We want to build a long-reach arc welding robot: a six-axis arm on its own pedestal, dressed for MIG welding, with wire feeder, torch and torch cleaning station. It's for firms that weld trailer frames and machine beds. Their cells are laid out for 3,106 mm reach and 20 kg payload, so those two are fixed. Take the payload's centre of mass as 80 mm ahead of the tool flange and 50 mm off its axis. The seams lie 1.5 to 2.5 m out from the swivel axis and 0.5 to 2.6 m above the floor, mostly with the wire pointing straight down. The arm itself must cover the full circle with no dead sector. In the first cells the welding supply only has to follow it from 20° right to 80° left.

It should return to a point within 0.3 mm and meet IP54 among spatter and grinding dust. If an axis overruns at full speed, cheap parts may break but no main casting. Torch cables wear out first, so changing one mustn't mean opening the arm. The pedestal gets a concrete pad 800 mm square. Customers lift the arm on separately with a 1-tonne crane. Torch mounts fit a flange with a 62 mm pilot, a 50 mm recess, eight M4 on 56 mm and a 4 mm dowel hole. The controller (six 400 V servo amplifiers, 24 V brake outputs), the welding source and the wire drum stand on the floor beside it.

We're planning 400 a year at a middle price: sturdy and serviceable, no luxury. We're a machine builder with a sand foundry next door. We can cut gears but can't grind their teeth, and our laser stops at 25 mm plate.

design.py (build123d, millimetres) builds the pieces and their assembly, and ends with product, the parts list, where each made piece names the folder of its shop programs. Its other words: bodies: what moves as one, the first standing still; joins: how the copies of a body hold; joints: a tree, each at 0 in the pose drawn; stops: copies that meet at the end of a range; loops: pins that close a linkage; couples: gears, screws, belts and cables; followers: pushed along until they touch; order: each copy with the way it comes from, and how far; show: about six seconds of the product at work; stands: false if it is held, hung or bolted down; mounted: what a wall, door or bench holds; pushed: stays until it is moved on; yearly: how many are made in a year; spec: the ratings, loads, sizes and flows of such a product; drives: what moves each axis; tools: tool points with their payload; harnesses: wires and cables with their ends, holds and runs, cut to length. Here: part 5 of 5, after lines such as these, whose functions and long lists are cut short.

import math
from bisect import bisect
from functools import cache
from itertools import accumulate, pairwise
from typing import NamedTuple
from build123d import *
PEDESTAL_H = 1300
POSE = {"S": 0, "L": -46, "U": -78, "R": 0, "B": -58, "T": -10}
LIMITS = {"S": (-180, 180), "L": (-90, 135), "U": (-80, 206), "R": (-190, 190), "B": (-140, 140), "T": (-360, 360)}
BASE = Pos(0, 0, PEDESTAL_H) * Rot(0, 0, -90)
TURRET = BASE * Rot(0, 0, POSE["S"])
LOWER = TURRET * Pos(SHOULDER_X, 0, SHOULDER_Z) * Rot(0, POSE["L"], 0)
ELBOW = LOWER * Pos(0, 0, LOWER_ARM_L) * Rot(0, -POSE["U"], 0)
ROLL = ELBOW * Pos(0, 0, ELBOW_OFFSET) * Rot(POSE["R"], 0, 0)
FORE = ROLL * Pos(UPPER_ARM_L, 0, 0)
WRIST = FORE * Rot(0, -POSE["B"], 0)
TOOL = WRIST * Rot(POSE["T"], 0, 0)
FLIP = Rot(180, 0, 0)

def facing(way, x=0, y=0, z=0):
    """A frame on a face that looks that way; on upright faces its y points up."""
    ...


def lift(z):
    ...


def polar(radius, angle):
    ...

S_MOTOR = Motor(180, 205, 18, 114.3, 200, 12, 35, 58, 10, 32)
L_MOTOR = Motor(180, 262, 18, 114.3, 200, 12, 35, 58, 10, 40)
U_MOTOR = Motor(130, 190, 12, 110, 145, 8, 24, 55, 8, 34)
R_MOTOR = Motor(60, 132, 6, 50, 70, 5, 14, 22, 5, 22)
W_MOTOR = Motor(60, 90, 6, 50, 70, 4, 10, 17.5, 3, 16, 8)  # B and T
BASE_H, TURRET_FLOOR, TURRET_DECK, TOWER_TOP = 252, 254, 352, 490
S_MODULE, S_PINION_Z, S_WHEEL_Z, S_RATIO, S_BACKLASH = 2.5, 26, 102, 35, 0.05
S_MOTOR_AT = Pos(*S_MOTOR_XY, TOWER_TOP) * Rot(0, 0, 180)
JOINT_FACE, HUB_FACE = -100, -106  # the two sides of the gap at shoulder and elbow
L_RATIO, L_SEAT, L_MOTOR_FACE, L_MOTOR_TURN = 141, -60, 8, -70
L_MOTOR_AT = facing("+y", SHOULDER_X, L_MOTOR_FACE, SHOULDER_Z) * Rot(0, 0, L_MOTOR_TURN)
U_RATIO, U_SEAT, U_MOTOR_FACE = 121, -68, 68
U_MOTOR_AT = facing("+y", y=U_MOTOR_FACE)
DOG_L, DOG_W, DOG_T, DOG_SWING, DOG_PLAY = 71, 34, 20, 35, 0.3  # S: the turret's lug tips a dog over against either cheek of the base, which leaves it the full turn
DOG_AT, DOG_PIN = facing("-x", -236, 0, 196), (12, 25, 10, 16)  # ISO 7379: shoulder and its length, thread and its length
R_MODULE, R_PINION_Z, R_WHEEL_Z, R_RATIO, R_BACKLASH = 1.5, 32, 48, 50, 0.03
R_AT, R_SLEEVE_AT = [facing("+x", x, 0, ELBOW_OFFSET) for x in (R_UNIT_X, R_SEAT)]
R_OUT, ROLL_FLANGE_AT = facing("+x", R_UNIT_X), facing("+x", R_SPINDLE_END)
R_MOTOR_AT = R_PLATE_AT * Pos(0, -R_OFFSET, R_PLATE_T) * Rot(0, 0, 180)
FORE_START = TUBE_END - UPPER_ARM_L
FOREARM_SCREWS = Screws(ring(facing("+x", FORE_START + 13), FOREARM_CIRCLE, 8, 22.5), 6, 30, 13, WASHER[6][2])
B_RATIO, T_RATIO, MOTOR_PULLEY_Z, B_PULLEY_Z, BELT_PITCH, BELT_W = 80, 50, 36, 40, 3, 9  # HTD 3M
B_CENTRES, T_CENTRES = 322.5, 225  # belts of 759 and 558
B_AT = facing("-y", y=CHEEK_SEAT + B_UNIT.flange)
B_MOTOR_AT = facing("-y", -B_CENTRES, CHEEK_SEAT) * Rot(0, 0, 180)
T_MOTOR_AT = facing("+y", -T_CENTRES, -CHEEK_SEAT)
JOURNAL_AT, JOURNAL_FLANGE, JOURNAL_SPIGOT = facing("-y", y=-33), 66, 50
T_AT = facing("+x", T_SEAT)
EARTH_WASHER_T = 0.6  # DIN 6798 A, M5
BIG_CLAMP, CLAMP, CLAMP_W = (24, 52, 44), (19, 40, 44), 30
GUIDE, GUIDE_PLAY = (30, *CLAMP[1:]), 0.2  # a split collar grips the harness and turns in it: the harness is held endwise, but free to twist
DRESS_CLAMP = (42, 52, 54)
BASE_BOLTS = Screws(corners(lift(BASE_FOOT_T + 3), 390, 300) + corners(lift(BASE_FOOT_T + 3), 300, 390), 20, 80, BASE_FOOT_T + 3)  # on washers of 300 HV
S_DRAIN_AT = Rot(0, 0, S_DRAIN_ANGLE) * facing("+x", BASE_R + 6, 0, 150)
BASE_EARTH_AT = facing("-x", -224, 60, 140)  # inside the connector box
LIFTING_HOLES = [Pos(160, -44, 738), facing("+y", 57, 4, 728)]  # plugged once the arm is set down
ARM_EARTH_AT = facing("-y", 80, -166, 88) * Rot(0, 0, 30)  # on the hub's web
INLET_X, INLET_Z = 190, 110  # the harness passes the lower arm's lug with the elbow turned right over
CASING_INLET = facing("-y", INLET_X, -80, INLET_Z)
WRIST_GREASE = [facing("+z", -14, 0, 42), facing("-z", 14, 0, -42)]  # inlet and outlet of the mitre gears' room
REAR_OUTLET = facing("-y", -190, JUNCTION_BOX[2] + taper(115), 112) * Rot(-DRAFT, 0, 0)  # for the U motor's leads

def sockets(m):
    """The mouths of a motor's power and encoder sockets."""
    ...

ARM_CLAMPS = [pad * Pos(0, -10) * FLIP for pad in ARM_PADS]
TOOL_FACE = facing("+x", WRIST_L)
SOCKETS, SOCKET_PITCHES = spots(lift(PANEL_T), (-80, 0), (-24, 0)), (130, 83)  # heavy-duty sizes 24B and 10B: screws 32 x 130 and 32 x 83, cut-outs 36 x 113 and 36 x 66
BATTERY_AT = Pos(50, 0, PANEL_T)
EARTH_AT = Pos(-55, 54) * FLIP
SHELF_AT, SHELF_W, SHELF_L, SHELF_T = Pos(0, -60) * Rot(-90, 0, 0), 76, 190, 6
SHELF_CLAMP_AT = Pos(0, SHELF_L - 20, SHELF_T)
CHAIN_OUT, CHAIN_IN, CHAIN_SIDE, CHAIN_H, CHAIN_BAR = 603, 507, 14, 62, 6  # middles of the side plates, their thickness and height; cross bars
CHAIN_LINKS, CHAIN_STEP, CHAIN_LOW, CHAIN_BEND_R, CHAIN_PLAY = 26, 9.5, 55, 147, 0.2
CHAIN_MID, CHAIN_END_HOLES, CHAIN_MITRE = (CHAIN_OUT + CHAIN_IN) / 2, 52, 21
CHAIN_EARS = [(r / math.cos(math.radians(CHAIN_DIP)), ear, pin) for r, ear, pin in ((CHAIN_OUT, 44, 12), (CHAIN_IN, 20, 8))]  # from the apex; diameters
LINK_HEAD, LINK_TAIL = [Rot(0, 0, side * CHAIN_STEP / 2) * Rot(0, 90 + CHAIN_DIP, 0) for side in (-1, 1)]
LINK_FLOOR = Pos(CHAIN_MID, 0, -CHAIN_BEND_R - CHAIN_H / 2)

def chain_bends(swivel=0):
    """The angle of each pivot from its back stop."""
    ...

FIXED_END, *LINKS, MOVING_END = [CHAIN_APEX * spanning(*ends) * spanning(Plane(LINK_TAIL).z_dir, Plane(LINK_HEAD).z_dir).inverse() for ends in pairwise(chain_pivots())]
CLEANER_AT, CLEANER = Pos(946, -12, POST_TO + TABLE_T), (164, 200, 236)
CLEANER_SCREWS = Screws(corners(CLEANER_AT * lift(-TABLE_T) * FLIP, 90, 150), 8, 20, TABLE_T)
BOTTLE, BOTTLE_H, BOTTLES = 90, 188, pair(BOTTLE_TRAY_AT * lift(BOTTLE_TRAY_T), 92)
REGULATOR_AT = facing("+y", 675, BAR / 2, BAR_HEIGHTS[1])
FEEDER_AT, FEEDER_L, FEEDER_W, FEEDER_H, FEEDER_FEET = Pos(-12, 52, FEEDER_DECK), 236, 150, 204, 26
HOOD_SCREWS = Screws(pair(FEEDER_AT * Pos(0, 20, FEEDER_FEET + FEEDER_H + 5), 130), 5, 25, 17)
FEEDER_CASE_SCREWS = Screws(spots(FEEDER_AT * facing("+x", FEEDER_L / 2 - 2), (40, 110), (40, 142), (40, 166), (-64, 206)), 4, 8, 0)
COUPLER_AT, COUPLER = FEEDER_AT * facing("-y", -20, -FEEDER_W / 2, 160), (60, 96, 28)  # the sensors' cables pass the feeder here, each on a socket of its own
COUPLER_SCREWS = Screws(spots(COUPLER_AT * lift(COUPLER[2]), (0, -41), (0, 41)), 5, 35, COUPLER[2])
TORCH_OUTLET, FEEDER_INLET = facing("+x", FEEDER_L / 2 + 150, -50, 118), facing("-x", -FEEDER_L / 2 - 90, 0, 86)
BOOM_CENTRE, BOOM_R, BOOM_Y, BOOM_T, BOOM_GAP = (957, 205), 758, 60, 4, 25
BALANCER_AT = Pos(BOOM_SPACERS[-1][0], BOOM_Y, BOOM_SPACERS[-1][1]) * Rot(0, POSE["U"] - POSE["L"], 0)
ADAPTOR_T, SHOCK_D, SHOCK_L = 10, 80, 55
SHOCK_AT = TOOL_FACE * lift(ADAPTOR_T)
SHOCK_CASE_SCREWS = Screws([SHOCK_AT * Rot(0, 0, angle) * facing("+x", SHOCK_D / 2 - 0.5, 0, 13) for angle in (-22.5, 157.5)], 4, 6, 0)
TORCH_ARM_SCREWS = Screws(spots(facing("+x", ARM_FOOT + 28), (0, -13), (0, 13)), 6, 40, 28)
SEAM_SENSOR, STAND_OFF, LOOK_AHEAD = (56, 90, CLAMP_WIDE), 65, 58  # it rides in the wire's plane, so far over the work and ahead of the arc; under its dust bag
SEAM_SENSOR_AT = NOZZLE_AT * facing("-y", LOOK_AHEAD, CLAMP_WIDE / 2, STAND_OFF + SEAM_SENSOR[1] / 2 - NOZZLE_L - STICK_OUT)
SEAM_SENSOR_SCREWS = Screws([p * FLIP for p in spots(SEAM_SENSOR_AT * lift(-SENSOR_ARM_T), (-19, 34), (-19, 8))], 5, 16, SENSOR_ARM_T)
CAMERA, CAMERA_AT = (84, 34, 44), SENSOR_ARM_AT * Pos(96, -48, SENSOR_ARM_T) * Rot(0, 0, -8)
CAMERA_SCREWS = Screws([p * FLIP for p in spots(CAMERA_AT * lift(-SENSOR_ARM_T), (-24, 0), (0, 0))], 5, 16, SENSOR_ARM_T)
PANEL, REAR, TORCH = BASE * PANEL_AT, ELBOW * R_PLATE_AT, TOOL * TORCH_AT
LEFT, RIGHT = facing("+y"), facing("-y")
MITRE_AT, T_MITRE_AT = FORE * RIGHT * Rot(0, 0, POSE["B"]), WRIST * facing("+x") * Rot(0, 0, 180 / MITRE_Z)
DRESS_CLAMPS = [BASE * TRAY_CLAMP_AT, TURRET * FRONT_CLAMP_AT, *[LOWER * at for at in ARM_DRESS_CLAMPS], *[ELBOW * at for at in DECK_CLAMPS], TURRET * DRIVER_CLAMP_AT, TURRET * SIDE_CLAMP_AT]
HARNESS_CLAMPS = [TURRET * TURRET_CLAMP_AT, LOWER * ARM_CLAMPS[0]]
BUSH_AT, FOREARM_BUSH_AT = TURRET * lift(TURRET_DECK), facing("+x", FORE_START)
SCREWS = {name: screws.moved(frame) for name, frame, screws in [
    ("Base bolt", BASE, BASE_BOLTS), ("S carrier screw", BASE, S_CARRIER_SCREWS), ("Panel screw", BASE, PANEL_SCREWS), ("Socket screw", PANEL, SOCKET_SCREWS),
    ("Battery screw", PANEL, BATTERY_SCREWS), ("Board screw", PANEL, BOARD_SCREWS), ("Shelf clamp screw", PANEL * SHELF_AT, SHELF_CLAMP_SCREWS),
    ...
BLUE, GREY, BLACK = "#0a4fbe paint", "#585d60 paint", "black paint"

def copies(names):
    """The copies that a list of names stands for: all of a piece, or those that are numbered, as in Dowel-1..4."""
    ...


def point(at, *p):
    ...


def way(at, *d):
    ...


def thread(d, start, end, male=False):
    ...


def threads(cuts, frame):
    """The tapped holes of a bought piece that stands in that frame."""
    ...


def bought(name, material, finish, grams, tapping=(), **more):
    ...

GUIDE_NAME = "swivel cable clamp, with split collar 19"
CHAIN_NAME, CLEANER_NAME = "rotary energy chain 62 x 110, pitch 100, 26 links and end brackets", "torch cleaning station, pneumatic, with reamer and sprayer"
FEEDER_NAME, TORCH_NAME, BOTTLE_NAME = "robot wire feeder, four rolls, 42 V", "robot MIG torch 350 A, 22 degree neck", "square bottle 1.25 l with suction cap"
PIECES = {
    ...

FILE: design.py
    "Trunk clamp": bought("cable clamp DIN 3015, 24", "PP", "black plastic", 70), "Harness clamp": bought("cable clamp DIN 3015, 19", "PP", "black plastic", 55),
    "Dress clamp": bought("cable clamp DIN 3015, 42", "PP", "black plastic", 80),
    "Harness guide": bought(GUIDE_NAME, "PA6", "black plastic", 50), "Harness collar": bought(GUIDE_NAME, "acetal", "white plastic", 25),
    **{f"{name} potting": bought("soft polyurethane potting compound, non-sag", "TPU", "dark grey plastic", grams) for name, grams in (("Swivel", 20), ("Inlet", 5), ("Outlet", 2))},
    "Harness bush": bought("split cable bush 52 x 24 with potting cup", "rubber NBR", "black rubber", 55),
    "Inlet bush": bought("split cable bush 28 x 19 with potting cup", "rubber NBR", "black rubber", 15),
    "Forearm bush": bought("split cable bush 75 x 14", "rubber NBR", "black rubber", 95), "Edge bush": bought("insulating conduit bush 52 x 44", "PA6", "black plastic", 16),
    "Hub grommet": bought("split gliding grommet 72 x 56, 60 Shore D", "TPU", "black plastic", 30), "Outlet grommet": bought("split grommet 25 x 11 with potting cup", "rubber NBR", "black rubber", 6),
    "Power socket": bought("heavy-duty bulkhead socket, size 24B, 400 V modules: 2 of 4 x 40 A, 2 of 8 x 16 A, 12 x 10 A for the brakes, and three earth terminals", "aluminium", "grey paint", 340),
    "Base socket": bought("heavy-duty bulkhead socket, size 10B, screened, 24 signal contacts", "aluminium", "grey paint", 180),
    "Battery box": bought("encoder battery box with lithium cell 3.6 V", "ABS", "black plastic", 70),
    **{f"Chain {part}": bought(CHAIN_NAME, "PA6-GF30", "black plastic", grams) for part, grams in (("link", 200), ("fixed end", 130), ("moving end", 130))},
    "Chain pin": bought(CHAIN_NAME, "PA6", "#f0c030 plastic", 3),
    "Torch cleaner": bought(CLEANER_NAME, "steel", BLUE, 7000, threads(CLEANER_SCREWS.taps(), CLEANER_AT)),
    "Cleaner window": bought(CLEANER_NAME, "PC", "dark grey plastic", 20), "Reamer head": bought(CLEANER_NAME, "aluminium", "aluminium", 1500),
    "Bottle": bought(BOTTLE_NAME, "HDPE", "white plastic", 110), "Bottle cap": bought(BOTTLE_NAME, "PP", "white plastic", 20),
    "Air regulator": bought("air regulator G1/4 with manifold", "aluminium", "aluminium", 280),
    "Wire feeder": bought(FEEDER_NAME, "PA6-GF30", "dark grey plastic", 5600, threads(HOOD_SCREWS.taps() + FEEDER_CASE_SCREWS.taps() + COUPLER_SCREWS.taps(), FEEDER_AT)),
    "Sensor coupler": bought("feed-through block, three separate screened M12 ways", "PBT-GF30", "black plastic", 190),
    "Feeder hood": bought(FEEDER_NAME, "PC-ABS", "#e8382c plastic", 600),
    "Boom spacer": bought("round spacer 12 x 25, tapped M6", "aluminium", "aluminium", 6, [thread(6, 0, BOOM_GAP)]),
    "Spring balancer": bought("spring balancer 1 to 3 kg", "aluminium", "aluminium", 900),
    "Collision sensor": bought("insulated torch collision sensor 80 x 55", "aluminium", BLACK, 650, threads(TORCH_ARM_SCREWS.taps() + SHOCK_CASE_SCREWS.taps(), SHOCK_AT)),
    "Torch": bought(TORCH_NAME, "brass", "nickel", 900), "Torch handle": bought(TORCH_NAME, "PA6-GF30", "black plastic", 250), "Gas nozzle": bought(TORCH_NAME, "copper", "copper", 150),
    "Seam sensor": bought("laser seam sensor, 65 stand-off", "aluminium", "light grey paint", 500, threads(SEAM_SENSOR_SCREWS.taps(), SEAM_SENSOR_AT)),
    "Arc camera": bought("arc camera", "aluminium", BLACK, 180, threads(CAMERA_SCREWS.taps(), CAMERA_AT))}


# ---------------------------------------------------------------- bodies and joints
def stator(axis, k=1):
    return ", ".join(f"{axis} motor {part}-{k}" for part in ("case", "stator", "brake", "encoder"))


def motor(axis, k=1):
    return f"{stator(axis, k)}, {axis} motor rotor-{k}"


def reducer(axis):
    """The input gears of L and U come loose, and go in on their motors."""
    parts = ("carrier", "disc", "input") if axis == "S" else ("carrier", "disc") if axis in "LU" else ("output", "input")
    return ", ".join(f"{axis} reducer {part}" for part in ("case", "seal", *parts))


BODIES = {
    "frame": "Foot plate, Base",
    "turret": f"Turret, S reducer case, S reducer seal, S cable pipe, Harness bush, Edge bush, Chain driver, {stator('S')}, {stator('L')}, L reducer case, L reducer seal, L lip seal, Grease plug-1..4, "
              "Harness clamp-1, S case screw, S motor screw, L case screw, L motor screw, Driver screw, Turret clamp screw, Front clamp screw, S bearing outer ring, S pipe seal, S pipe screw, "
              f"Lifting hole plug-1..2, Swivel potting, Chain moving end, Chain pin-{CHAIN_LINKS + 1}, Moving end screw, Dress clamp-2, Dress clamp-7..8, Driver clamp screw, Side clamp screw",
    "lower arm": "Lower arm, L reducer carrier, L reducer disc, U reducer carrier, U reducer disc, Shoulder cover, Elbow cover, Hub grommet, Clamp plate, Dress clamp-3..4, "
                 "Harness clamp-2, L carrier screw, U carrier screw, Shoulder cover screw, Elbow cover screw, Clamp plate screw, Inner clamp screw, Outer clamp screw, "
                 "Stop screw, Stop sleeve, Blanking plug-1, Grease plug-9..10, Harness guide, Harness collar, Arm earth screw, Earth lock washer-3",
    "elbow": f"Elbow casing, U reducer case, U reducer seal, U lip seal, {stator('U')}, {stator('R')}, Motor guard, Stop buffer, Inlet bush, Grease plug-5..6, "
             "Gear case, R motor plate, R cable pipe, Dowel-1..4, Long standoff, Short standoff, Rear gasket, Rear cover, Outlet grommet, Feeder plate, Wire feeder, Feeder hood, Boom foot, "
             "Boom cheek, Boom spacer, Dress clamp-5..6, U case screw, U motor screw, Guard screw, R case screw, R motor screw, Gear case screw, R plate screw, Rear cover screw, "
             "Feeder plate screw, Feeder screw, Hood screw, Deck clamp screw, Boom foot screw, Boom screw, Feeder case screw, R sleeve, R sleeve screw, Arm bearing outer ring, R lip seal, "
             "R reducer case, R reducer seal, R bearing outer ring, Gear case plug, Blanking plug-2, Inlet potting, Outlet potting, Sensor coupler, Coupler screw, "
             "Home plate-1, Barrel home screw, Clip screw",
    "upper arm": f"R reducer output, Roll flange, Pipe bush, Arm tube, Forearm, Forearm bush, Dowel-5..6, Side cover, Side gasket, Wrist motor plate, {stator('Wrist')}, {stator('Wrist', 2)}, B belt, T belt, "
                 "B reducer case, B reducer seal, Bearing cap, Wrist bearing outer ring, R output screw, Tube screw, Forearm screw, Side cover screw, B plate screw, T plate screw, B motor screw, "
                 "T motor screw, B case screw, Bearing cap screw, R spindle, Arm bearing inner ring, Roll flange screw, Tube washer, Forearm washer, Home plate-2, Roll home screw",
    "wrist": "Wrist body, B reducer output, Wrist journal, Wrist bearing inner ring, Mitre bearing outer ring, T reducer case, T reducer seal, B output screw, Journal screw, T case screw, "
             "B output washer, Grease plug-7..8",
    "tool": "T reducer output, Tool flange, Tool dowel, Torch adaptor, Collision sensor, Torch arm, Torch holder, Torch cap, Torch, Torch handle, Gas nozzle, Sensor arm, Seam sensor, "
            "Arc camera, Flange screw, Adaptor screw, Collision sensor screw, Torch arm screw, Holder screw, Torch cap screw, Torch set screw, Sensor arm screw, Seam sensor screw, Camera screw, "
            "Mount dowel, Sensor case screw",
    "S input": "S reducer input, S wheel, S wheel screw", "S rotor": "S motor rotor, S pinion, S pinion screw, S bearing inner ring",
    "L rotor": "L motor rotor, L reducer input, L gear screw", "U rotor": "U motor rotor, U reducer input, U gear screw",
    "R input": "R reducer input, R shaft, R key, R wheel, R circlip, R bearing inner ring, R shaft screw", "R rotor": "R motor rotor, R pinion, R pinion screw",
    "B input": "B reducer input, B pulley, Pulley screw-4", "B rotor": "Wrist motor rotor-1, Pulley-1, Pulley screw-1",
    "T input": "T reducer input, Gear key-2, Mitre gear-2, Mitre shim-2, Mitre screw-2",
    "T mitre": "Mitre shaft, Mitre key, Gear key-1, Mitre gear-1, Mitre shim-1, Mitre screw-1, Mitre spacer, Mitre bearing inner ring, Pulley-3, Pulley screw-3",
    "T rotor": "Wrist motor rotor-2, Pulley-2, Pulley screw-2", "balancer": "Spring balancer", "dog": "Swivel dog",
    **{f"link {k}": f"Chain link-{k}, Chain pin-{k}" for k in range(1, CHAIN_LINKS + 1)}}
AXES = [("S", "frame", "turret", TURRET), ("L", "turret", "lower arm", LOWER * facing("+y", y=JOINT_FACE)), ("U", "lower arm", "elbow", ELBOW * facing("-y", y=JOINT_FACE)),
        ("R", "elbow", "upper arm", ROLL * R_OUT), ("B", "upper arm", "wrist", FORE * RIGHT), ("T", "wrist", "tool", WRIST * T_AT)]
SHAFTS = [("S input", "turret", TURRET * lift(TURRET_FLOOR)), ("S rotor", "turret", TURRET * S_MOTOR_AT), ("L rotor", "turret", TURRET * L_MOTOR_AT), ("U rotor", "elbow", ELBOW * U_MOTOR_AT),
          ("R input", "elbow", ELBOW * R_AT), ("R rotor", "elbow", ELBOW * R_MOTOR_AT * FLIP), ("B input", "upper arm", FORE * B_AT), ("B rotor", "upper arm", FORE * B_MOTOR_AT),
          ("T input", "wrist", WRIST * T_AT), ("T mitre", "wrist", WRIST * JOURNAL_AT), ("T rotor", "upper arm", FORE * T_MOTOR_AT * FLIP)]
TORCH_ASIDE = {"B": {"after": {"T": 90 - POSE["T"]}}}  # the offset torch passes beside the forearm when the wrist folds right back


def chain_pivot(link):
    return {"at": point(BASE * link * LINK_TAIL, 0, 0, CHAIN_EARS[0][0]), "axis": way(BASE * link * LINK_TAIL * FLIP)}


JOINTS = [  # the bare arm's ranges; the controller also bars poses in which boom or torch meet the cell, or B and T together pull the torch cable taut
    *[{"name": name, "type": "hinge", "on": on, "moves": moves, "at": point(at), "axis": way(at), "range": [v - POSE[name] for v in LIMITS[name]], **TORCH_ASIDE.get(name, {})}
      for name, on, moves, at in AXES],
    *[{"name": name, "type": "hinge", "on": on, "moves": name, "at": point(at), "axis": way(at)} for name, on, at in SHAFTS],
    {"name": "balancer", "type": "hinge", "on": "elbow", "moves": "balancer", "at": point(ELBOW * BALANCER_AT), "axis": way(ELBOW * LEFT), "slack": True},
    {"name": "dog", "type": "hinge", "on": "frame", "moves": "dog", "at": point(BASE * DOG_AT, 0, 0, DOG_T / 2), "axis": way(BASE * DOG_AT), "range": [0, 2 * DOG_SWING]},
    *[{"name": f"link {k}", "type": "hinge", "on": f"link {k - 1}" if k > 1 else "frame", "moves": f"link {k}", **chain_pivot(at),
       "range": [round(-bend, 2), round(2 * CHAIN_MITRE - bend, 2)], "limp": True} for k, (at, bend) in enumerate(zip(LINKS, chain_bends()), 1)]]
COUPLES = [{"follows": follows, "drive": drive, "between": copies(names), **how} for follows, drive, names, how in [
    ("S input", "S", "S reducer input, S reducer carrier", {"ratio": -S_RATIO, "unit": True}),
    ("S rotor", "S input", "S pinion, S wheel", {"ratio": -S_WHEEL_Z / S_PINION_Z}),
    ("L rotor", "L", "L reducer input, L reducer carrier", {"ratio": L_RATIO, "unit": True}),
    ("U rotor", "U", "U reducer input, U reducer carrier", {"ratio": U_RATIO, "unit": True}),
    ("R input", "R", "R reducer input, R reducer output", {"ratio": -R_RATIO, "unit": True}),
    ("R rotor", "R input", "R pinion, R wheel", {"ratio": -R_WHEEL_Z / R_PINION_Z}),
    ("B input", "B", "B reducer input, B reducer output", {"ratio": -B_RATIO, "unit": True}),
    ("B rotor", "B input", "Pulley-1, B pulley", {"belt": "B belt-1"}),
    ("T input", "T", "T reducer input, T reducer output", {"ratio": -T_RATIO, "unit": True}),
    ("T mitre", "T input", "Mitre gear-1..2", {"ratio": -1}),
    ("T rotor", "T mitre", "Pulley-2..3", {"belt": "T belt-1"})]]  # the T rotor also turns by the angle of B
DRIVES = [{"joint": joint, "by": [f"{unit} motor stator-{k}", f"{unit} motor rotor-{k}"], "rated": rated, "peak": peak, "speed": speed, "brake": True, **more}
          for joint, unit, k, rated, peak, speed, more in [
              ("S", "S", 1, 1960, 4900, 180, {}), ("L", "L", 1, 3100, 7800, 178, {}), ("U", "U", 1, 800, 2250, 178, {}),
              ("R", "R", 1, 65, 195, 400, {}), ("B", "Wrist", 1, 42, 96, 400, {}), ("T", "Wrist", 2, 21, 44, 600, {"with": "B"})]]
JOINS = [[a, b, kind] for first, second, kind in [  # welds are MAG seams; dowels are m6 in H7; the glue is a retaining compound
    ("End wall, Side wall", "Foot plate, Top plate", "weld"), ("Side wall", "End wall", "weld"), ("Column rib", "End wall-1, Side wall", "weld"),
    ("Harness shelf", "Connector panel", "weld"), ("Side bracket, Front bracket, Rail post", "Chain tray", "weld"), ("Chain rail", "Rail post", "weld"),
    ("Upper bar, Lower bar", "Station plate, Station post", "weld"), ("Station table", "Station post", "weld"), ("Bottle-1..2", "Bottle tray", "rests"),
    ("Base dowel", "Top plate", "press"), ("Dowel-1..2", "Elbow casing", "press"), ("Dowel-3..4", "Gear case", "press"), ("Dowel-5", "Roll flange", "press"),
    ("Dowel-6", "Arm tube", "press"), ("Tool dowel", "Tool flange", "press"), ("L lip seal", "Turret", "press"), ("U lip seal, Inlet bush", "Elbow casing", "press"),
    ("S lip seal", "Base", "press"), ("Pipe bush", "Roll flange", "press"), ("Harness bush, Edge bush", "S cable pipe", "press"), ("R cable pipe", "R motor plate", "glue"),
    ("R bearing inner ring", "R shaft", "press"), ("S bearing inner ring", "S pinion", "press"), ("Arm bearing inner ring", "R spindle", "press"),
    ("R lip seal", "R motor plate", "press"), ("Swivel seal", "Base", "press"), *[(f"Stop sleeve-{k}", f"Stop screw-{k}", "press") for k in (1, 2)],
    *[(f"Mount dowel-{2 * k + 1}..{2 * k + 2}", name, "press") for k, name in enumerate(("Collision sensor", "Collision sensor", "Torch arm", "Torch holder", "Torch cap", "Seam sensor"))],
    ("Wrist bearing inner ring, Mitre bearing outer ring", "Wrist journal", "press"),
    ("Swivel potting", "Harness bush", "glue"), ("Inlet potting", "Inlet bush", "glue"), ("Outlet potting", "Outlet grommet", "glue"), ("Forearm bush", "Forearm", "press")] for a in copies(first) for b in copies(second)]


# ---------------------------------------------------------------- order of assembly
def put(names, at=None, travel=60):
    """These copies come in together, against the z of that frame."""
    return {"put": [names] if names.startswith("@") else copies(names), **({"from": way(at), "travel": travel} if at is not None else {})}


def fasten(names):
    """Screws of one set that point the same way."""
    piece, _, number = copies(names)[0].rpartition("-")
    return put(names, SCREWS[piece].places[int(number) - 1], SCREWS[piece].length + 5)


def swung_in(name, places, middle, rise):
    """Under an overhang: each comes in sideways, toward that middle, and then along its axis."""
    return [put(f"{name}-{k}") | {"path": [way(at, 0, 0, rise), [round(0.7 * v, 3) for v in at.position - middle.position]]} for k, at in enumerate(places, 1)]


def group(name, at, travel, *steps):
    """Built aside, then fitted as one."""
    return [{"group": name, "steps": list(steps)}, put("@" + name, at, travel)]


def pinned(name, at, dowels, dowels_at):
    """A piece whose dowels are pressed in on the bench, so that no bearing takes the press's force."""
    return group(name.lower(), at, 60, put(name), put(dowels, dowels_at, 20))


def geared_motor(axis, link, travel):
    return group(f"{axis} drive", link * LEFT, travel, put(motor(axis)), put(f"{axis} reducer input", link * RIGHT), put(f"{axis} gear screw", link * RIGHT, 150))


AHEAD, BEHIND = facing("+x"), facing("-x")
ORDER = [
    put("Foot plate"), put("End wall-1", BASE), put("Side wall-1", BASE), put("Column rib", BASE * BEHIND, 460), put("Side wall-2", BASE * RIGHT), put("End wall-2", BASE * BEHIND),
    put("Top plate", BASE), put("Levelling screw", BASE), put("Anchor stud", BASE), put("Anchor washer", BASE), put("Anchor nut", BASE), put("Base dowel", BASE),
    *group("swivel", BASE, 60, put(reducer("S")), put("S wheel", BASE), fasten("S wheel screw"), *group("turret", BASE, 210, put("Turret"),
           *group("S pipe", BASE * FLIP, 110, put("S cable pipe"), put("S pipe seal", BASE, 20), put("Edge bush", BASE * FLIP, 20)), fasten("S pipe screw")),
           fasten("S case screw"), put("S face seal", BASE * FLIP, 50), *group("base", BASE * FLIP, 140, put("Base"), put("S lip seal", BASE, 110), put("Swivel seal", BASE, 20)),
           fasten("S carrier screw")),
    put("Drain plug", BASE * S_DRAIN_AT, 20), put("Swivel dog", BASE * DOG_AT, 30), put("Dog screw", BASE * DOG_AT, 50),
    *[step for name in ("Base washer", "Base bolt") for step in swung_in(name, SCREWS["Base bolt"].places, BASE * lift(BASE_BOLTS.grip), BASE_BOLTS.length + 5)],
    put("Grease plug-3..4", BASE, 20),
    *[put(f"Lifting hole plug-{k}", TURRET * at, 20) for k, at in enumerate(LIFTING_HOLES, 1)], put("Harness clamp-1", BASE, 20), put("Dress clamp-2", BASE * AHEAD, 20), fasten("Front clamp screw"),
    put("Dress clamp-8", TURRET * LEFT, 20), fasten("Side clamp screw"),
    *group("S drive", BASE, 220, put(motor("S")),
           *group("S pinion", BASE * FLIP, 60, put("S pinion"), put("S bearing inner ring, S bearing outer ring", BASE, 160)), put("S pinion screw", BASE * FLIP, 160)), fasten("S motor screw"),

    put("L lip seal", TURRET * LEFT), put(reducer("L"), TURRET * RIGHT, 130), fasten("L case screw"), put("Grease plug-1..2", TURRET * LEFT, 20),
    *geared_motor("L", TURRET, 260), fasten("L motor screw"),
    *group("lower arm", TURRET * RIGHT, 60, put("Lower arm"), fasten("Stop screw"), put("Stop sleeve, Blanking plug-1", LOWER * LEFT, 30)), fasten("L carrier screw"),
    put("Grease plug-9", LOWER * RIGHT, 90),
    *group("elbow", ELBOW * LEFT, 60, put("Elbow casing"), put("U lip seal", ELBOW * LEFT), put(reducer("U"), ELBOW * RIGHT, 180), fasten("U case screw"),
           *geared_motor("U", ELBOW, 210), fasten("U motor screw"), put("Motor guard", ELBOW * LEFT, 200), fasten("Guard screw"), put("Stop buffer", ELBOW * AHEAD, 20),
           put("Grease plug-5..6", ELBOW * FLIP, 20), put("Blanking plug-2", ELBOW * LEFT, 20), put("Dowel-1..2", REAR, 20),
           *group("R unit", ELBOW * AHEAD, 350, put("R spindle"), put("Arm bearing inner ring, Arm bearing outer ring", REAR, 140), put("R sleeve", REAR, 150), put(reducer("R"), REAR),
                  fasten("R case screw"), put("R output screw", ELBOW * AHEAD, 170), put("R shaft", REAR), fasten("R shaft screw"), put("R bearing inner ring, R bearing outer ring", REAR)),
           fasten("R sleeve screw"), put("Gear case", REAR), fasten("Gear case screw"), put("R key", ELBOW * LEFT, 8), put("R wheel", REAR), put("R circlip", REAR), put("Dowel-3..4", REAR, 20),
           *group("R drive", REAR, 350, put("R motor plate"), put("R lip seal", ELBOW * AHEAD, 20), put("R cable pipe", ELBOW * AHEAD), put(motor("R"), REAR), fasten("R motor screw"),
                  put("R pinion", ELBOW * AHEAD), put("R pinion screw", ELBOW * AHEAD, 20)),
           fasten("R plate screw"), put("Gear case plug", ELBOW * RIGHT, 20), put("Long standoff, Short standoff", REAR, 20)),
    fasten("U carrier screw"), put("Grease plug-10", LOWER * RIGHT, 100),
    *group("roll flange", ROLL * AHEAD, 60, put("Roll flange"), put("Dowel-5", ROLL * AHEAD, 20), put("Pipe bush", ROLL * AHEAD, 20)), fasten("Roll flange screw"),
    put("Home plate-1", ELBOW * LEFT, 20), fasten("Barrel home screw"), put("Home plate-2", ROLL * LEFT, 20), fasten("Roll home screw"),
    *pinned("Arm tube", ROLL * AHEAD, "Dowel-6", ROLL * AHEAD), put("Tube washer", ROLL * AHEAD, 30), fasten("Tube screw"),
    *group("forearm", ROLL * AHEAD, 60, put("Forearm"), put("Forearm bush", ROLL * BEHIND)),
    *[step for name in ("Forearm washer", "Forearm screw") for step in swung_in(name, SCREWS["Forearm screw"].places, FORE * Pos(FORE_START + FOREARM_SCREWS.grip, 0), 35)],
    put("Wrist body", FORE * AHEAD, 130), *[put(f"Grease plug-{k}", WRIST * at, 14) for k, at in enumerate(WRIST_GREASE, 7)],
    put(reducer("B"), FORE * LEFT), fasten("B case screw"), put("B output washer", FORE * RIGHT, 90), fasten("B output screw"),
    *group("T unit", WRIST * AHEAD, 100, put(reducer("T")), put("Mitre shim-2", WRIST * BEHIND, 30), put("Gear key-2", T_MITRE_AT * AHEAD, 8),
           put("Mitre gear-2", WRIST * BEHIND, 30), put("Mitre screw-2", WRIST * BEHIND, 10)), fasten("T case screw"),
    *group("mitre cartridge", FORE * RIGHT, 60, put("Wrist journal"), put("Mitre bearing outer ring-1, Mitre bearing inner ring-1", FORE * LEFT, 20),
           put("Mitre spacer", FORE * RIGHT, 30), put("Mitre bearing outer ring-2, Mitre bearing inner ring-2", FORE * RIGHT, 20), put("Wrist bearing outer ring, Wrist bearing inner ring", FORE * RIGHT, 20),
           put("Mitre shaft", FORE * RIGHT), put("Mitre shim-1", FORE * LEFT, 30), put("Gear key-1", MITRE_AT * AHEAD, 8), put("Mitre gear-1", FORE * LEFT, 30), put("Mitre screw-1", FORE * LEFT, 10)),
    fasten("Journal screw"), put("Bearing cap", FORE * RIGHT), fasten("Bearing cap screw"), put("B pulley", FORE * LEFT), put("Pulley screw-4", FORE * LEFT, 20),
    put("Mitre key", MITRE_AT * AHEAD, 8), put("Pulley-3", FORE * RIGHT), put("Pulley screw-3", FORE * RIGHT, 20),
    *[step for axis, k, side in (("B", 1, FORE * LEFT), ("T", 2, FORE * RIGHT)) for step in (
        *group(f"{axis} drive", side, 120, put(motor("Wrist", k)), put(f"Wrist motor plate-{k}", side), fasten(f"{axis} motor screw"), put(f"Pulley-{k}", side), put(f"Pulley screw-{k}", side, 20)),
        put(f"{axis} belt") | {"in_place": "wound"}, fasten(f"{axis} plate screw"))],  # the endless belt is slipped over with its motor slid in
    *pinned("Tool flange", TOOL * AHEAD, "Tool dowel", TOOL * AHEAD), fasten("Flange screw"), put("Earth lock washer-3", LOWER * RIGHT), put("Arm earth screw", LOWER * RIGHT),
    put("Shoulder cover, Elbow cover", LOWER * RIGHT),  # they hang loose while the harness is threaded through them
    *[step for k, name in enumerate(("Harness clamp-2", "Harness guide, Harness collar"), 1)
      for step in group(f"arm clamp {k}", LOWER * RIGHT, 70, put(f"Clamp plate-{k}"), put(name, LOWER * LEFT), fasten(f"Inner clamp screw-{2 * k - 1}..{2 * k}"))],
    put("Earth lock washer-2", PANEL, 140), put("Base earth screw", PANEL, 140), put("Site earth washer", PANEL, 20), fasten("Site earth screw"), put("Panel gasket", PANEL),
    *group("panel", PANEL, 210, put("Connector panel"), put("Harness shelf", PANEL * FLIP), put("Power socket, Base socket", PANEL), fasten("Socket screw"), put("Battery box", PANEL),
           fasten("Battery screw"), put("Earth lock washer", PANEL * FLIP, 20), fasten("Earth screw"),
           put("Board standoff", PANEL * FLIP, 20), put("Encoder board", PANEL * FLIP), fasten("Board screw"), put("Trunk clamp", BASE), fasten("Shelf clamp screw")),
    fasten("Panel screw"), put("Harness bush", BASE, 40), fasten("Turret clamp screw"), fasten("Clamp plate screw"), put("Inlet bush", ELBOW * RIGHT, 20),
    fasten("Shoulder cover screw"), fasten("Elbow cover screw"), put("Hub grommet", LOWER * RIGHT, 20),
    put("Rear gasket", REAR, 180), put("Rear cover", REAR, 180), put("Outlet grommet", REAR * REAR_OUTLET, 20), fasten("Rear cover screw"), fasten("Clip screw-1"), fasten("Clip screw-2"),
    put("Swivel potting, Inlet potting, Outlet potting") | {"in_place": "poured"},
    put("Side gasket-1", FORE * LEFT), put("Side cover-1", FORE * LEFT), fasten("Side cover screw-1..10"),
    put("Side gasket-2", FORE * RIGHT), put("Side cover-2", FORE * RIGHT), fasten("Side cover screw-11..20"),
    put("Chain driver", TURRET * BEHIND), fasten("Driver screw"),
    *group("chain guide", BASE * LEFT, 300, put("Chain tray"), put("Side bracket, Front bracket", BASE * FLIP), put("Rail post", BASE), put("Chain rail", BASE)),
    fasten("Side bracket screw"), fasten("Front bracket screw"), put("Dress clamp-1", BASE), fasten("Tray clamp screw"),
    put("Chain fixed end", BASE), fasten("Chain screw"), put("Chain moving end, Dress clamp-7", BASE * FLIP),
    *[put(name) | {"path": [way(BASE, 0, 0, -70), way(BASE * MOVING_END, 250, 0, 0)]} for name in ("Moving end screw", "Driver clamp screw")],
    *[put(name) | {"in_place": "wound"} for name in (*copies("Chain link"), "Chain pin")],  # it is clipped together link by link on the tray
    put("Dress clamp-3..4", LOWER * RIGHT), fasten("Outer clamp screw"),
    *group("feeder deck", ELBOW, 40, put("Feeder plate"), put("Boom foot", ELBOW), fasten("Boom foot screw")), fasten("Feeder plate screw"),
    put("Boom cheek-2", ELBOW, 80), put("Boom spacer", ELBOW * LEFT, 30), fasten("Boom screw-8..14"), put("Spring balancer", ELBOW * LEFT), put("Boom cheek-1", ELBOW * LEFT), fasten("Boom screw-1..7"),
    put("Dress clamp-5..6", ELBOW), fasten("Deck clamp screw"), put("Wire feeder", ELBOW), fasten("Feeder screw"), fasten("Feeder case screw"), put("Feeder hood", ELBOW, 210), fasten("Hood screw"),
    put("Sensor coupler", ELBOW * RIGHT), fasten("Coupler screw"),
    put("Torch adaptor", TOOL * AHEAD), fasten("Adaptor screw"),
    *group("collision sensor", TOOL * AHEAD, 60, put("Collision sensor"), put("Mount dowel-1..2", TOOL * BEHIND, 20), put("Mount dowel-3..4", TOOL * AHEAD, 20)),
    fasten("Collision sensor screw"), fasten("Sensor case screw-1"), fasten("Sensor case screw-2"),
    *pinned("Torch arm", TOOL * AHEAD, "Mount dowel-5..6", TORCH * AHEAD), fasten("Torch arm screw"),
    *pinned("Torch holder", TORCH * AHEAD, "Mount dowel-7..8", TORCH * AHEAD), fasten("Holder screw"),
    put("Torch, Torch handle, Gas nozzle", TORCH * AHEAD), *pinned("Torch cap", TORCH * AHEAD, "Mount dowel-9..10", TORCH * LEFT), fasten("Torch cap screw"), put("Torch set screw", TORCH * AHEAD, 65),
    *group("sensors", TORCH * LEFT, 90, put("Sensor arm"), *pinned("Seam sensor", TORCH * RIGHT, "Mount dowel-11..12", TORCH * LEFT), fasten("Seam sensor screw"),
           put("Arc camera", TORCH * RIGHT), fasten("Camera screw")),
    fasten("Sensor arm screw"),
    *group("station bracket", BASE * RIGHT, 300, put("Station plate"), put("Upper bar, Lower bar", BASE * AHEAD), put("Station post", BASE * AHEAD), put("Station table", BASE)),
    fasten("Station screw"), put("Torch cleaner, Cleaner window, Reamer head", BASE * RIGHT, 220), fasten("Cleaner screw"), put("Air regulator", BASE * LEFT), fasten("Regulator screw"),
    put("Bottle tray", BASE * LEFT), fasten("Bottle tray screw"),
    *[put(f"Bottle-{k}, Bottle cap-{k}") | {"path": [way(BASE, 0, 0, 56), way(BASE, 0, 120, 0)]} for k in (1, 2)]]


# ---------------------------------------------------------------- wiring
# The controller, the stop circuit that opens its drive contactors, and the welding source stand in cabinets of their own.
# 400 V three-phase, from six servo amplifiers: socket 2BC, then four wires to each motor (S 14 A, L 21 A, U 6 A, R 1.4 A, B and T 0.8 A); at top speed no motor induces over 345 V.
# 24 V, 3.6 A, from the controller's brake outputs: socket 2BC, then a pair to each motor's power plug, insulated for 600 V like the phases beside it.
# Earth: from 2BC to the panel, the base, the lower arm and each motor. Motors, hub covers and the base are screwed down on bare, masked faces, which bonds the other links, the covers and the pedestal.
# 5 V, 0.6 A, and six data pairs: socket 1BC, encoder board, then a screened cable to each encoder. 3.6 V: backup cell, the same way.
# Each screen goes on pin 7 to the board's net FG, and from there through the standoffs to the earthed panel and through 1BC to the controller.
# Welding current (350 A at 60 %), gas, air and wire: dress pack, wire feeder, torch cable. 42 V, speed encoder and valves of the feeder: the dress pack's 19 cores.
# Seam sensor, arc camera and collision sensor, with their 24 V: a cable each through the torch cable, the coupler and the dress pack; data run on screened pairs.
# 24 V and 6 bar for the cleaning station: a cable and a hose of its own.
def end(on, by, at, **more):
    return {"on": on, "by": by, "at": point(at), "out": way(at), "row": way(at, 1, 0, 0), **more}


def open_end(at):
    return {"by": "open", "at": point(at), "out": way(at)}


def hold(at, **how):
    return {"at": point(at), "along": way(at), **how}


def clamped(copy, at, size):
    return hold(at * lift(size[2] / 2) * LEFT, by=copy)


def led(frame, *points):
    return [point(frame, *p) for p in points]


def sleeved(*via, **more):
    return {"via": list(via), "cover": "sleeve", **more}


def single(name, kind, d, first, second, length, *points):
    return {"name": name, "ends": {"a": first, "b": second}, "runs": [["a", length, *led(BASE, *points), "b"]], "cables": [{"kind": kind, "d": d, "from": "a", "to": "b"}]}


SERVOS = {"S": ("S motor {}-1", S_MOTOR, TURRET * S_MOTOR_AT, "AWG12 flex", 14, "M23 6", "M12 8"), "L": ("L motor {}-1", L_MOTOR, TURRET * L_MOTOR_AT, "4 mm2 PTFE", 21, "M23 6", "M12 8"),
          "U": ("U motor {}-1", U_MOTOR, ELBOW * U_MOTOR_AT, "AWG16 flex", 6, "M17 6", "M12 8"), "R": ("R motor {}-1", R_MOTOR, ELBOW * R_MOTOR_AT, "AWG20 flex", 1.4, "Mini-Fit 2x3", "JST PH 7"),
          "B": ("Wrist motor {}-1", W_MOTOR, FORE * B_MOTOR_AT, "AWG20 flex", 0.8, "Micro-Fit 2x3", "JST PH 7"),
          "T": ("Wrist motor {}-2", W_MOTOR, FORE * T_MOTOR_AT, "AWG20 flex", 0.8, "Micro-Fit 2x3", "JST PH 7")}
WRIST_PLUGS = {"B power": 4, "B encoder": 26, "T power": 46, "T encoder": 66}  # where the wrist's harness plugs into the arm's, under the rear cover
MOTOR_ENDS, MOTOR_WIRES, ENCODER_CABLES = [{name: kind() for name in ("Arm", "Wrist")} for kind in (dict, list, list)]
for k, (axis, (copy, m, at, gauge, amps, power, signal)) in enumerate(SERVOS.items()):
    marks = {"fitted_in_place": True, "keyed": f"marker sleeve {axis}"}
    legs = {"Arm": (None, " link"), "Wrist": (" link", "")} if axis in "BT" else {"Arm": (None, "")}
    MOTOR_ENDS["Arm"][f"{axis} outlet"] = {"board": "Encoder board-1", "ref": f"J{k + 1}", "after": "Board screw-4", **marks}
    MOTOR_ENDS[list(legs)[-1]] |= {f"{axis} power": end(copy.format("case"), power, at * sockets(m)[0], **marks), f"{axis} encoder": end(copy.format("encoder"), signal, at * sockets(m)[1], **marks)}
    leads = [*[(f"{axis}_{phase}", f"{gauge} 600 V {colour}", amps) for phase, colour in zip("UVW", ("red", "white", "black"))], ("PE", f"{gauge} 600 V green-yellow", 0),
             *[(f"{axis}_{pole}", f"AWG24 flex 600 V {colour}", 0.9 if axis in "SLU" else 0.3) for pole, colour in (("BRAKE", "orange"), ("BRAKE_0V", "blue"))]]
    cores = [*zip((f"{axis}_5V", "0V", "BAT", "0V", f"{axis}_DP", f"{axis}_DN"), ("red", "black", "orange", "grey", "blue", "white"), [0.1] * 6), ("FG", "screen", 0)]
    for name, (first, last) in legs.items():
        MOTOR_WIRES[name] += [[net, f"{axis} power{first}.{pin}" if first else f"2BC.{6 * k + pin}", f"{axis} power{last}.{pin}", wire, load] for pin, (net, wire, load) in enumerate(leads, 1)]
        ENCODER_CABLES[name].append({"kind": "3x2x0.14 screened robot cable", "d": 4, "from": f"{axis} encoder{first}" if first else f"{axis} outlet", "to": f"{axis} encoder{last}",
                                     "cores": [[net, str(pin), str(pin), colour, load] for pin, (net, colour, load) in enumerate(cores, 1)]})
for name, up in WRIST_PLUGS.items():
    for harness, other, side in (("Arm", "Wrist", "+x"), ("Wrist", "Arm", "-x")):
        at = REAR * facing(side, 0, up, 140)
        MOTOR_ENDS[harness][f"{name} link"] = {"by": "Micro-Fit 2x3" if "power" in name else "JST SM 7", "mates": f"{other}.{name} link", "body": "elbow",
                                               "at": point(at), "out": way(at), "row": way(at, 1, 0, 0), "fitted_in_place": True, "keyed": f"marker sleeve {name[0]}"}

POWER_SOCKET, SIGNAL_SOCKET = [end("Connector panel-1", f"heavy-duty {pins}", PANEL * at * lift(-14) * FLIP, drawn=copy, amps=amps, mm2=mm2)
                               for at, (copy, pins, amps, mm2) in zip(SOCKETS, (("Power socket-1", 39, 40, 6), ("Base socket-1", 15, 10, 2.5)))]
FEEDER_BACK = ELBOW * FEEDER_AT * facing("-x", 2 - FEEDER_L / 2)
WELD_LEAD = "70 mm2 flex black"
WIRE_CONDUIT = ("black roller-lined wire conduit hose 20x14", 20)  # the wire runs on rollers from the drum to the feeder, so the pack's bends less than double its back tension
SENSOR_CABLES = {"collision": ("2x0.25 robot cable", 4, "M12 4"), "seam": ("4x2x0.14 screened robot cable", 6, "M12 8"), "camera": ("2x2x0.14 screened robot cable", 4.5, "M12 5")}
COUPLER_FRONT, COUPLER_BACK = [{f"{name} socket": end("Sensor coupler-1", plug, ELBOW * COUPLER_AT * facing(side, x, 24 * k - 24, COUPLER[2] / 2 + 2))
                                for k, (name, (_, _, plug)) in enumerate(SENSOR_CABLES.items())} for side, x in (("+x", COUPLER[0] / 2), ("-x", -COUPLER[0] / 2))]
CLEANER_BACK, CLEANER_SIDE = BASE * CLEANER_AT * facing("-x", -CLEANER[0] / 2, 0, 26), BASE * CLEANER_AT * facing("+y", 0, CLEANER[1] / 2, 26)
REGULATOR_PORTS = [BASE * REGULATOR_AT * facing(side, x, y, 26) for side, x, y in (("-x", -35, 9), ("-x", -35, -9), ("+x", 35, 0))]
FLOOR = BASE * lift(20 - PEDESTAL_H)
SPARE_COIL = led(FLOOR * Pos(-1260, 226), *[(*polar(180, 20 * k - 90), 36 - 2 * k) for k in range(19)])  # the welding leads' unused length
HARNESSES = [
    {"name": "Arm", "after": "@panel",  # it goes in clamped to the panel; the other clamps and the split bushes are closed round it as it is drawn on
     "ends": {"2BC": POWER_SOCKET, "earth": end("Earth screw-1", "ring M5", PANEL * EARTH_AT * facing("+x", z=EARTH_WASHER_T), row=way(PANEL * FLIP)),
              "base earth": end("Base earth screw-1", "ring M5", BASE * BASE_EARTH_AT * facing("+x", z=EARTH_WASHER_T), row=way(PANEL), after="Base earth screw-1"),
              "arm earth": end("Arm earth screw-1", "ring M5", LOWER * ARM_EARTH_AT * facing("+y", z=EARTH_WASHER_T), row=way(LOWER * RIGHT), after="Arm earth screw-1"), **MOTOR_ENDS["Arm"]},
     "holds": {"base": clamped("Trunk clamp-1", PANEL * SHELF_AT * SHELF_CLAMP_AT, BIG_CLAMP), "swivel": hold(BUSH_AT * lift(-6), by="Harness bush-1", after="Harness bush-1"),
               **{name: clamped(f"Harness clamp-{k}", at, CLAMP) for k, (name, at) in enumerate(zip(("turret", "arm foot"), HARNESS_CLAMPS), 1)},
               "arm head": clamped("Harness collar-1", LOWER * ARM_CLAMPS[1], GUIDE),
               "elbow": hold(ELBOW * CASING_INLET * lift(-2), by="Inlet bush-1", after="Inlet bush-1"), "rear": hold(REAR * Pos(58, -44, 22), tie="Long standoff-3"),
               "outlet": hold(REAR * REAR_OUTLET * lift(-5), by="Outlet grommet-1")},
     "runs": [["2BC", 195, "base"], ["2BC", 190, *led(BASE, (-290, 68, 105), (-295, 22, 136), (-330, 16, 142)), "earth"], *[[f"{axis} outlet", 180 - 25 * (k % 2), "base"] for k, axis in enumerate(SERVOS)],
              ["2BC", 330, *led(BASE, (-280, 85, 60), (-240, 30, 70), (-235, -20, 110), (-228, 15, 140)), "base earth"],
              ["arm foot", 340, *led(LOWER, (22, -176, 368), (56, -170, 340), (58, -170, 250), (52, -170, 160)), "arm earth"],
              # loose wires, in a loop that takes up the swivel's turn and lets the panel come out
              ["base", 820, *led(BASE, (-90, 40, 56), (-20, 120, 50), (80, 120, 45), (125, 40, 45), (85, -20, 55), (25, -12, 80), (0, 0, 160)), "swivel"],
              sleeved("swivel", 610, *led(TURRET, (-20, -20, 440), (-120, -45, 500), (-280, -10, 580), (-340, 70, 635)), "S power"),
              ["swivel", 575, *led(TURRET, (-25, -30, 440), (-120, -38, 525), (-240, 0, 620), (-285, 70, 675)), "S encoder"],
              sleeved("swivel", 345, *led(TURRET, (5, 45, 415), (10, 135, 385), (45, 195, 340)), "L power"),
              ["swivel", 420, *led(TURRET, (0, 60, 430), (20, 200, 400), (75, 250, 385)), "L encoder"],
              sleeved("swivel", 225, *led(TURRET, (-12, -12, 402), (-60, -32, 404), (-102, -44, 384)), "turret"),
              sleeved("turret", 975, *led(TURRET, (-84, -260, 390), (40, -345, 465), (140, -300, 535)), *led(LOWER, (0, -235, 0), (0, -180, 60), (0, -170, 170)), "arm foot"),
              # the collar at the arm's head turns, so these two lengths share the elbow's twist: under 100 degrees a metre each way
              sleeved("arm foot", 570, *led(LOWER, (0, -175, 600)), "arm head"),
              sleeved("arm head", 890, *led(LOWER, (0, -168, 1020), (0, -178, 1110), (0, -250, 1150)),
                      *led(ELBOW, (10, -345, 6), (100, -390, 60), (INLET_X, -300, INLET_Z)), "elbow"),
              sleeved("elbow", 365, *led(ELBOW, (160, -38, 110), (100, -46, 112), (55, -58, 133), (-30, -54, 146), (-87, -54, 148)), "rear"),
              sleeved("rear", 260, *led(REAR, (40, -14, 85), (-40, -12, 105), (-76, -45, 105)), "R power"),
              ["rear", 285, *led(REAR, (45, -16, 100), (-35, -10, 130), (-74, -38, 131)), "R encoder"],
              sleeved("rear", 365, *led(REAR, (35, -18, 66), (-40, -20, 66), (-110, -58, 85), (-180, -80, 110)), "outlet"),
              sleeved("outlet", 135, *led(ELBOW, (-195, 196, 12)), "U power"), ["outlet", 190, *led(ELBOW, (-190, 225, 5)), "U encoder"],
              *[["rear", 165 + 10 * k, *led(REAR, (58, up / 2 - 20, 100)), f"{name} link"] for k, (name, up) in enumerate(WRIST_PLUGS.items())]],
     "wires": [*MOTOR_WIRES["Arm"], ["PE", "2BC.37", "earth.1", "4 mm2 600 V green-yellow"], ["PE", "2BC.38", "base earth.1", "4 mm2 flex 600 V green-yellow"],
               ["PE", "2BC.39", "arm earth.1", "2.5 mm2 flex 600 V green-yellow"]], "cables": ENCODER_CABLES["Arm"]},
    # Its tail, still without housings, is pushed through the open cable pipe. The tube is slid over it, then the bush is closed round it and pressed into the loose forearm.
    {"name": "Wrist", "after": "Roll home screw-2", "ends": MOTOR_ENDS["Wrist"],
     "holds": {"rear": hold(REAR * Pos(-54, 54, 85), tie="Long standoff-1"), "forearm": hold(FORE * FOREARM_BUSH_AT * lift(10), by="Forearm bush-1", after="Forearm bush-1"),
               "bay": hold(FORE * facing("+x", -455)), "past B": hold(FORE * facing("+x", -B_CENTRES, -57))},
     "runs": [*[[f"{name} link", length, "rear"] for name, length in zip(WRIST_PLUGS, (105, 90, 85, 85))],
              sleeved("rear", 1460, *led(REAR, (-25, 25, 50), (0, 0, 10), (0, 0, -20)), *led(ROLL, (230, 0, 0), (700, 0, -15)), "forearm"),
              sleeved("forearm", 140, "bay"), ["bay", 95, "B power"], ["bay", 110, *led(FORE, (-395, -22, 0)), "B encoder"],
              ["bay", 165, *led(FORE, (-398, -20, 10), (-375, -50, 12)), "past B"],
              ["past B", 115, *led(FORE, (-282, -35, -6), (-284, 0, -4)), "T power"], ["past B", 145, *led(FORE, (-280, -30, 14), (-286, 14, 12)), "T encoder"]],
     "wires": MOTOR_WIRES["Wrist"], "cables": ENCODER_CABLES["Wrist"]},
    {"name": "Encoder link", "after": "Board screw-4", "ends": {"1BC": SIGNAL_SOCKET, "board": {"board": "Encoder board-1", "ref": "J7"}},
     "runs": [{"via": ["1BC", 175, *led(PANEL, (-15, 10, -70), (35, 30, -78)), "board"], "cover": "twisted"}],
     "wires": [[net, f"1BC.{pin}", f"board.{pin}", f"AWG24 {colour}", amps] for pin, (net, colour, amps) in
               enumerate([("+5V", "red", 0.6), ("0V", "black", 0.6), *[(f"{axis}_D{pole}", colour, 0.1) for axis in SERVOS for pole, colour in zip("PN", ("blue", "white"))], ("FG", "green", 0)], 1)]},
    {"name": "Cell lead", "after": "Board screw-4",
     "ends": {"cell": end("Battery box-1", "lead", PANEL * BATTERY_AT * facing("-y", 0, -28.5, -14), pitch=3), "board": {"board": "Encoder board-1", "ref": "J8"}},
     "runs": [{"via": ["cell", 90, *led(PANEL, (55, -52, -20), (66, -50, -50)), "board"], "cover": "twisted"}],
     "wires": [["CELL", "cell.1", "board.1", "AWG24 red", 0.01], ["0V", "cell.2", "board.2", "AWG24 black", 0.01]]},
    {"name": "Dress pack",
     "ends": {"source": open_end(FLOOR * facing("+x", -1480, 46, 36)), "supply": open_end(FLOOR * facing("+x", -1290, 10, 0)),
              "current": end("Wire feeder-1", "screw", FEEDER_BACK * Pos(40, 150), pitch=18, amps=200, mm2=70),
              "wire": end("Wire feeder-1", "fitting", ELBOW * FEEDER_AT * FEEDER_INLET), "gas": end("Wire feeder-1", "fitting", FEEDER_BACK * Pos(-30, 150)),
              "air": end("Wire feeder-1", "fitting", FEEDER_BACK * Pos(-30, 190)), "control": end("Wire feeder-1", "M23 19", FEEDER_BACK * Pos(10, 192)), **COUPLER_BACK},
     "holds": {**{f"clamp {k}": clamped(f"Dress clamp-{k}", at, DRESS_CLAMP) for k, at in enumerate(DRESS_CLAMPS, 1)}, "fan": hold(ELBOW * facing("+x", -420, 24, 365) * Rot(-25, 0, 0)),
               "floor": hold(FLOOR * facing("+x", -1028, 46, 0))},
     "runs": [sleeved("source", 1575, *SPARE_COIL, "floor", dressed=True), sleeved("supply", 266, "floor"),
              sleeved("floor", 1720, *led(BASE, (-780, 70, -1262), (-540, 140, -1050), (-470, 180, -716), (-515, 150, -224), (-540, 130, -30), (-510, 215, 49)), "clamp 1"),
              sleeved("clamp 1", 2560, *[point(BASE * at * LINK_FLOOR, -4, 0, CHAIN_H / 2) for at in LINKS], "clamp 7"),  # loose in the links, on their pitch line
              sleeved("clamp 7", 730, *led(TURRET, (-555, 100, 335), (-540, 100, 265), (-460, 180, 240), (-350, 235, 255), (-200, 235, 300)), "clamp 8"),
              sleeved("clamp 8", 440, *led(TURRET, (90, 205, 315), (215, 130, 320)), "clamp 2"),
              sleeved("clamp 2", 1030, *led(TURRET, (262, -150, 330), (240, -300, 360), (200, -420, 480), (110, -400, 600)), *led(LOWER, (0, -260, 220)), "clamp 3"),
              sleeved("clamp 3", 570, "clamp 4"),
              sleeved("clamp 4", 1160, *led(LOWER, (0, -330, 1050)), *led(ELBOW, (30, -450, 110), (130, -410, 250), (205, -230, 328), (145, -80, 333)), "clamp 5"),
              sleeved("clamp 5", 207, "clamp 6"), sleeved("clamp 6", 760, *led(ELBOW, (-320, -66, 295), (-420, -75, 180), (-545, -40, 150), (-565, 10, 270)), "fan"),
              ["fan", 316, "current"], ["fan", 212, "wire"], ["fan", 325, "gas"], ["fan", 345, "air"], ["fan", 280, "control"], *[["fan", 360, name] for name in COUPLER_BACK]],
     "wires": [["WELD", f"source.{pin}", f"current.{pin}", WELD_LEAD, 135] for pin in (1, 2)],
     "cables": [{"kind": kind, "d": d, "from": "supply", "to": name} for name, kind, d in
                (("wire", *WIRE_CONDUIT), ("gas", "black PU hose 10x6", 10), ("air", "black PU hose 8x6", 8), ("control", "19x0.5 screened robot cable", 12),
                 *[(f"{name} socket", kind, d) for name, (kind, d, _) in SENSOR_CABLES.items()])]},
    {"name": "Torch cable",
     "ends": {"feeder": end("Wire feeder-1", "mould", ELBOW * FEEDER_AT * TORCH_OUTLET), "torch": end("Torch handle-1", "mould", TORCH * lift(130)),
              "collision": end("Collision sensor-1", "lead", TOOL * SHOCK_AT * facing("+y", 0, SHOCK_D / 2, 25)),
              "seam": end("Seam sensor-1", "M12 8", TORCH * SEAM_SENSOR_AT * facing("+y", 10, SEAM_SENSOR[1] / 2, 48)),
              "camera": end("Arc camera-1", "M8 4", TORCH * CAMERA_AT * facing("+y", 10, CAMERA[1] / 2, 22)), **COUPLER_FRONT},
     "holds": {"tap": hold(ELBOW * FEEDER_AT * TORCH_OUTLET * lift(120)), "split": hold(TORCH * Pos(-12, 0, 195) * Rot(0, 160, 0))},
     "runs": [["feeder", 122, "tap"], *[[name, 360, *led(ELBOW, (220, -36, 436)), "tap"] for name in COUPLER_FRONT],
              sleeved("tap", 2170, *led(BASE, (-121, -50, 1435), (-62, -100, 1257), (21, -150, 1021), (197, -200, 757), (345, -225, 560), (463, -230, 416), (627, -230, 375),
                                        (788, -210, 391), (922, -170, 454), (1050, -100, 510)), "split"), ["split", 68, "torch"],
              ["split", 270, *led(TORCH, (-25, -25, 145), (-90, -15, 115)), "collision"], ["split", 395, *led(TORCH, (40, -55, 90), (105, -60, -30)), "seam"],
              ["split", 265, *led(TORCH, (50, -35, 100)), "camera"]],
     "wires": [["WELD", f"feeder.{pin}", f"torch.{pin}", WELD_LEAD, 135] for pin in (1, 2)],
     "cables": [*[{"kind": kind, "d": d, "from": "feeder", "to": "torch"} for kind, d in (("black wire conduit hose 12x6", 12), ("black PU hose 10x6", 10), ("black PU hose 8x6", 8))],
                *[{"kind": kind, "d": d, "from": f"{name} socket", "to": name} for name, (kind, d, _) in SENSOR_CABLES.items()]]},
    *[single(f"Air hose {k + 1}", "blue PU hose 6x4", 6, end("Air regulator-1", "fitting", REGULATOR_PORTS[k]), end("Torch cleaner-1", "fitting", CLEANER_BACK * Pos(20 * k - 85, 0)),
             360 + 65 * k, (775 + 35 * k, 75, -170), (800 - 20 * k, 80 - 20 * k, 0)) for k in (0, 1)],
    *[single(f"Fluid hose {k + 1}", "blue PU hose 6x4", 6, end(f"Bottle cap-{k + 1}", "fitting", BASE * at * lift(BOTTLE_H + 50)), end("Torch cleaner-1", "fitting", CLEANER_SIDE * Pos(70 - 40 * k, 0)),
             195 + 30 * k, (905 + 70 * k, 135, 20)) for k, at in enumerate(BOTTLES)],
    single("Air supply", "blue PU hose 8x6", 8, open_end(BASE * facing("+y", 250, -250, -290)), end("Air regulator-1", "fitting", REGULATOR_PORTS[2]), 650, (300, 10, -290), (480, 52, -240)),
    single("Cleaner cable", "grey 8x0.5 cable", 8, open_end(BASE * facing("+y", 255, -250, -160)), end("Torch cleaner-1", "M12 8", CLEANER_BACK * Pos(-40, 0)), 900, (310, 10, -160), (560, 60, -130))]


def played(*moves):
    """The steps of these moves (pose, seconds, at steady speed or not), in which the chain rolls with the swivel and the balancer hangs plumb."""
    steps, now = [], dict.fromkeys(POSE, 0)
    for pose, seconds, steady in moves:
        goal = now | pose
        count = math.ceil(abs(goal["S"] - now["S"]) / (1.8 if steady else 1.2)) or 1
        for t in (k / count for k in range(1, count + 1)):
            move = {axis: now[axis] + (goal[axis] - now[axis]) * (t if steady else t * t * (3 - 2 * t)) for axis in POSE}
            move |= {"balancer": move["U"] - move["L"], **{f"link {k}": b - a for k, a, b in zip(range(1, CHAIN_LINKS + 1), chain_bends(), chain_bends(move["S"]))}}
            steps.append({"move": {name: round(v, 3) for name, v in move.items()}, "seconds": round(seconds / count, 3), "steady": count > 1})
        now = goal
    return steps


product = {
    "name": "Long-reach arc welding robot on a pedestal",
    "yearly": 400,
    "pieces": PIECES,
    "bodies": {name: copies(names) for name, names in BODIES.items()},
    "joins": JOINS,
    "joints": JOINTS,
    "stops": [{"joint": "dog", "at": at, "between": copies("Swivel dog, Base")} for at in (0, 2 * DOG_SWING)],
    "followers": [{"joint": "dog", "between": copies("Swivel dog, Turret"), "pushed": True}],
    "loops": [{"between": [f"link {CHAIN_LINKS}", "turret"], **chain_pivot(MOVING_END)}],
    "couples": COUPLES,
    "drives": DRIVES,
    "tools": [{"on": "Tool flange-1", "at": point(TOOL * TOOL_FACE), "payload_kg": 20}],  # torch and sensors count toward it
    "order": ORDER,
    "harnesses": HARNESSES,
    "show": played(
        ({"L": 20, "U": 38, "B": -18}, 0.8, False),
        ({"S": 65, "L": 85, "U": 55, "R": 35, "B": 20, "T": -60}, 1.4, False),
        ({"S": 30, "L": 115, "U": 105, "R": -35, "B": 10, "T": 70}, 2.2, True),
        ({"S": -10, "L": 40, "U": 75, "R": 0, "B": 85, "T": 0}, 1.2, False),
        ({"S": 0, "L": 20, "U": 38, "B": -18}, 0.6, False),
        ({"L": 0, "U": 0, "B": 0}, 0.8, False)),
    "stands": False,
    "mounted": copies("Foot plate, Anchor stud"),  # the studs go on 125 into the concrete, and the plate is grouted
    # The base is bedded on the pedestal with a bead of sealant, which is left out
    "spec": {"grams": 495000 + 400000, "ip": 54}}
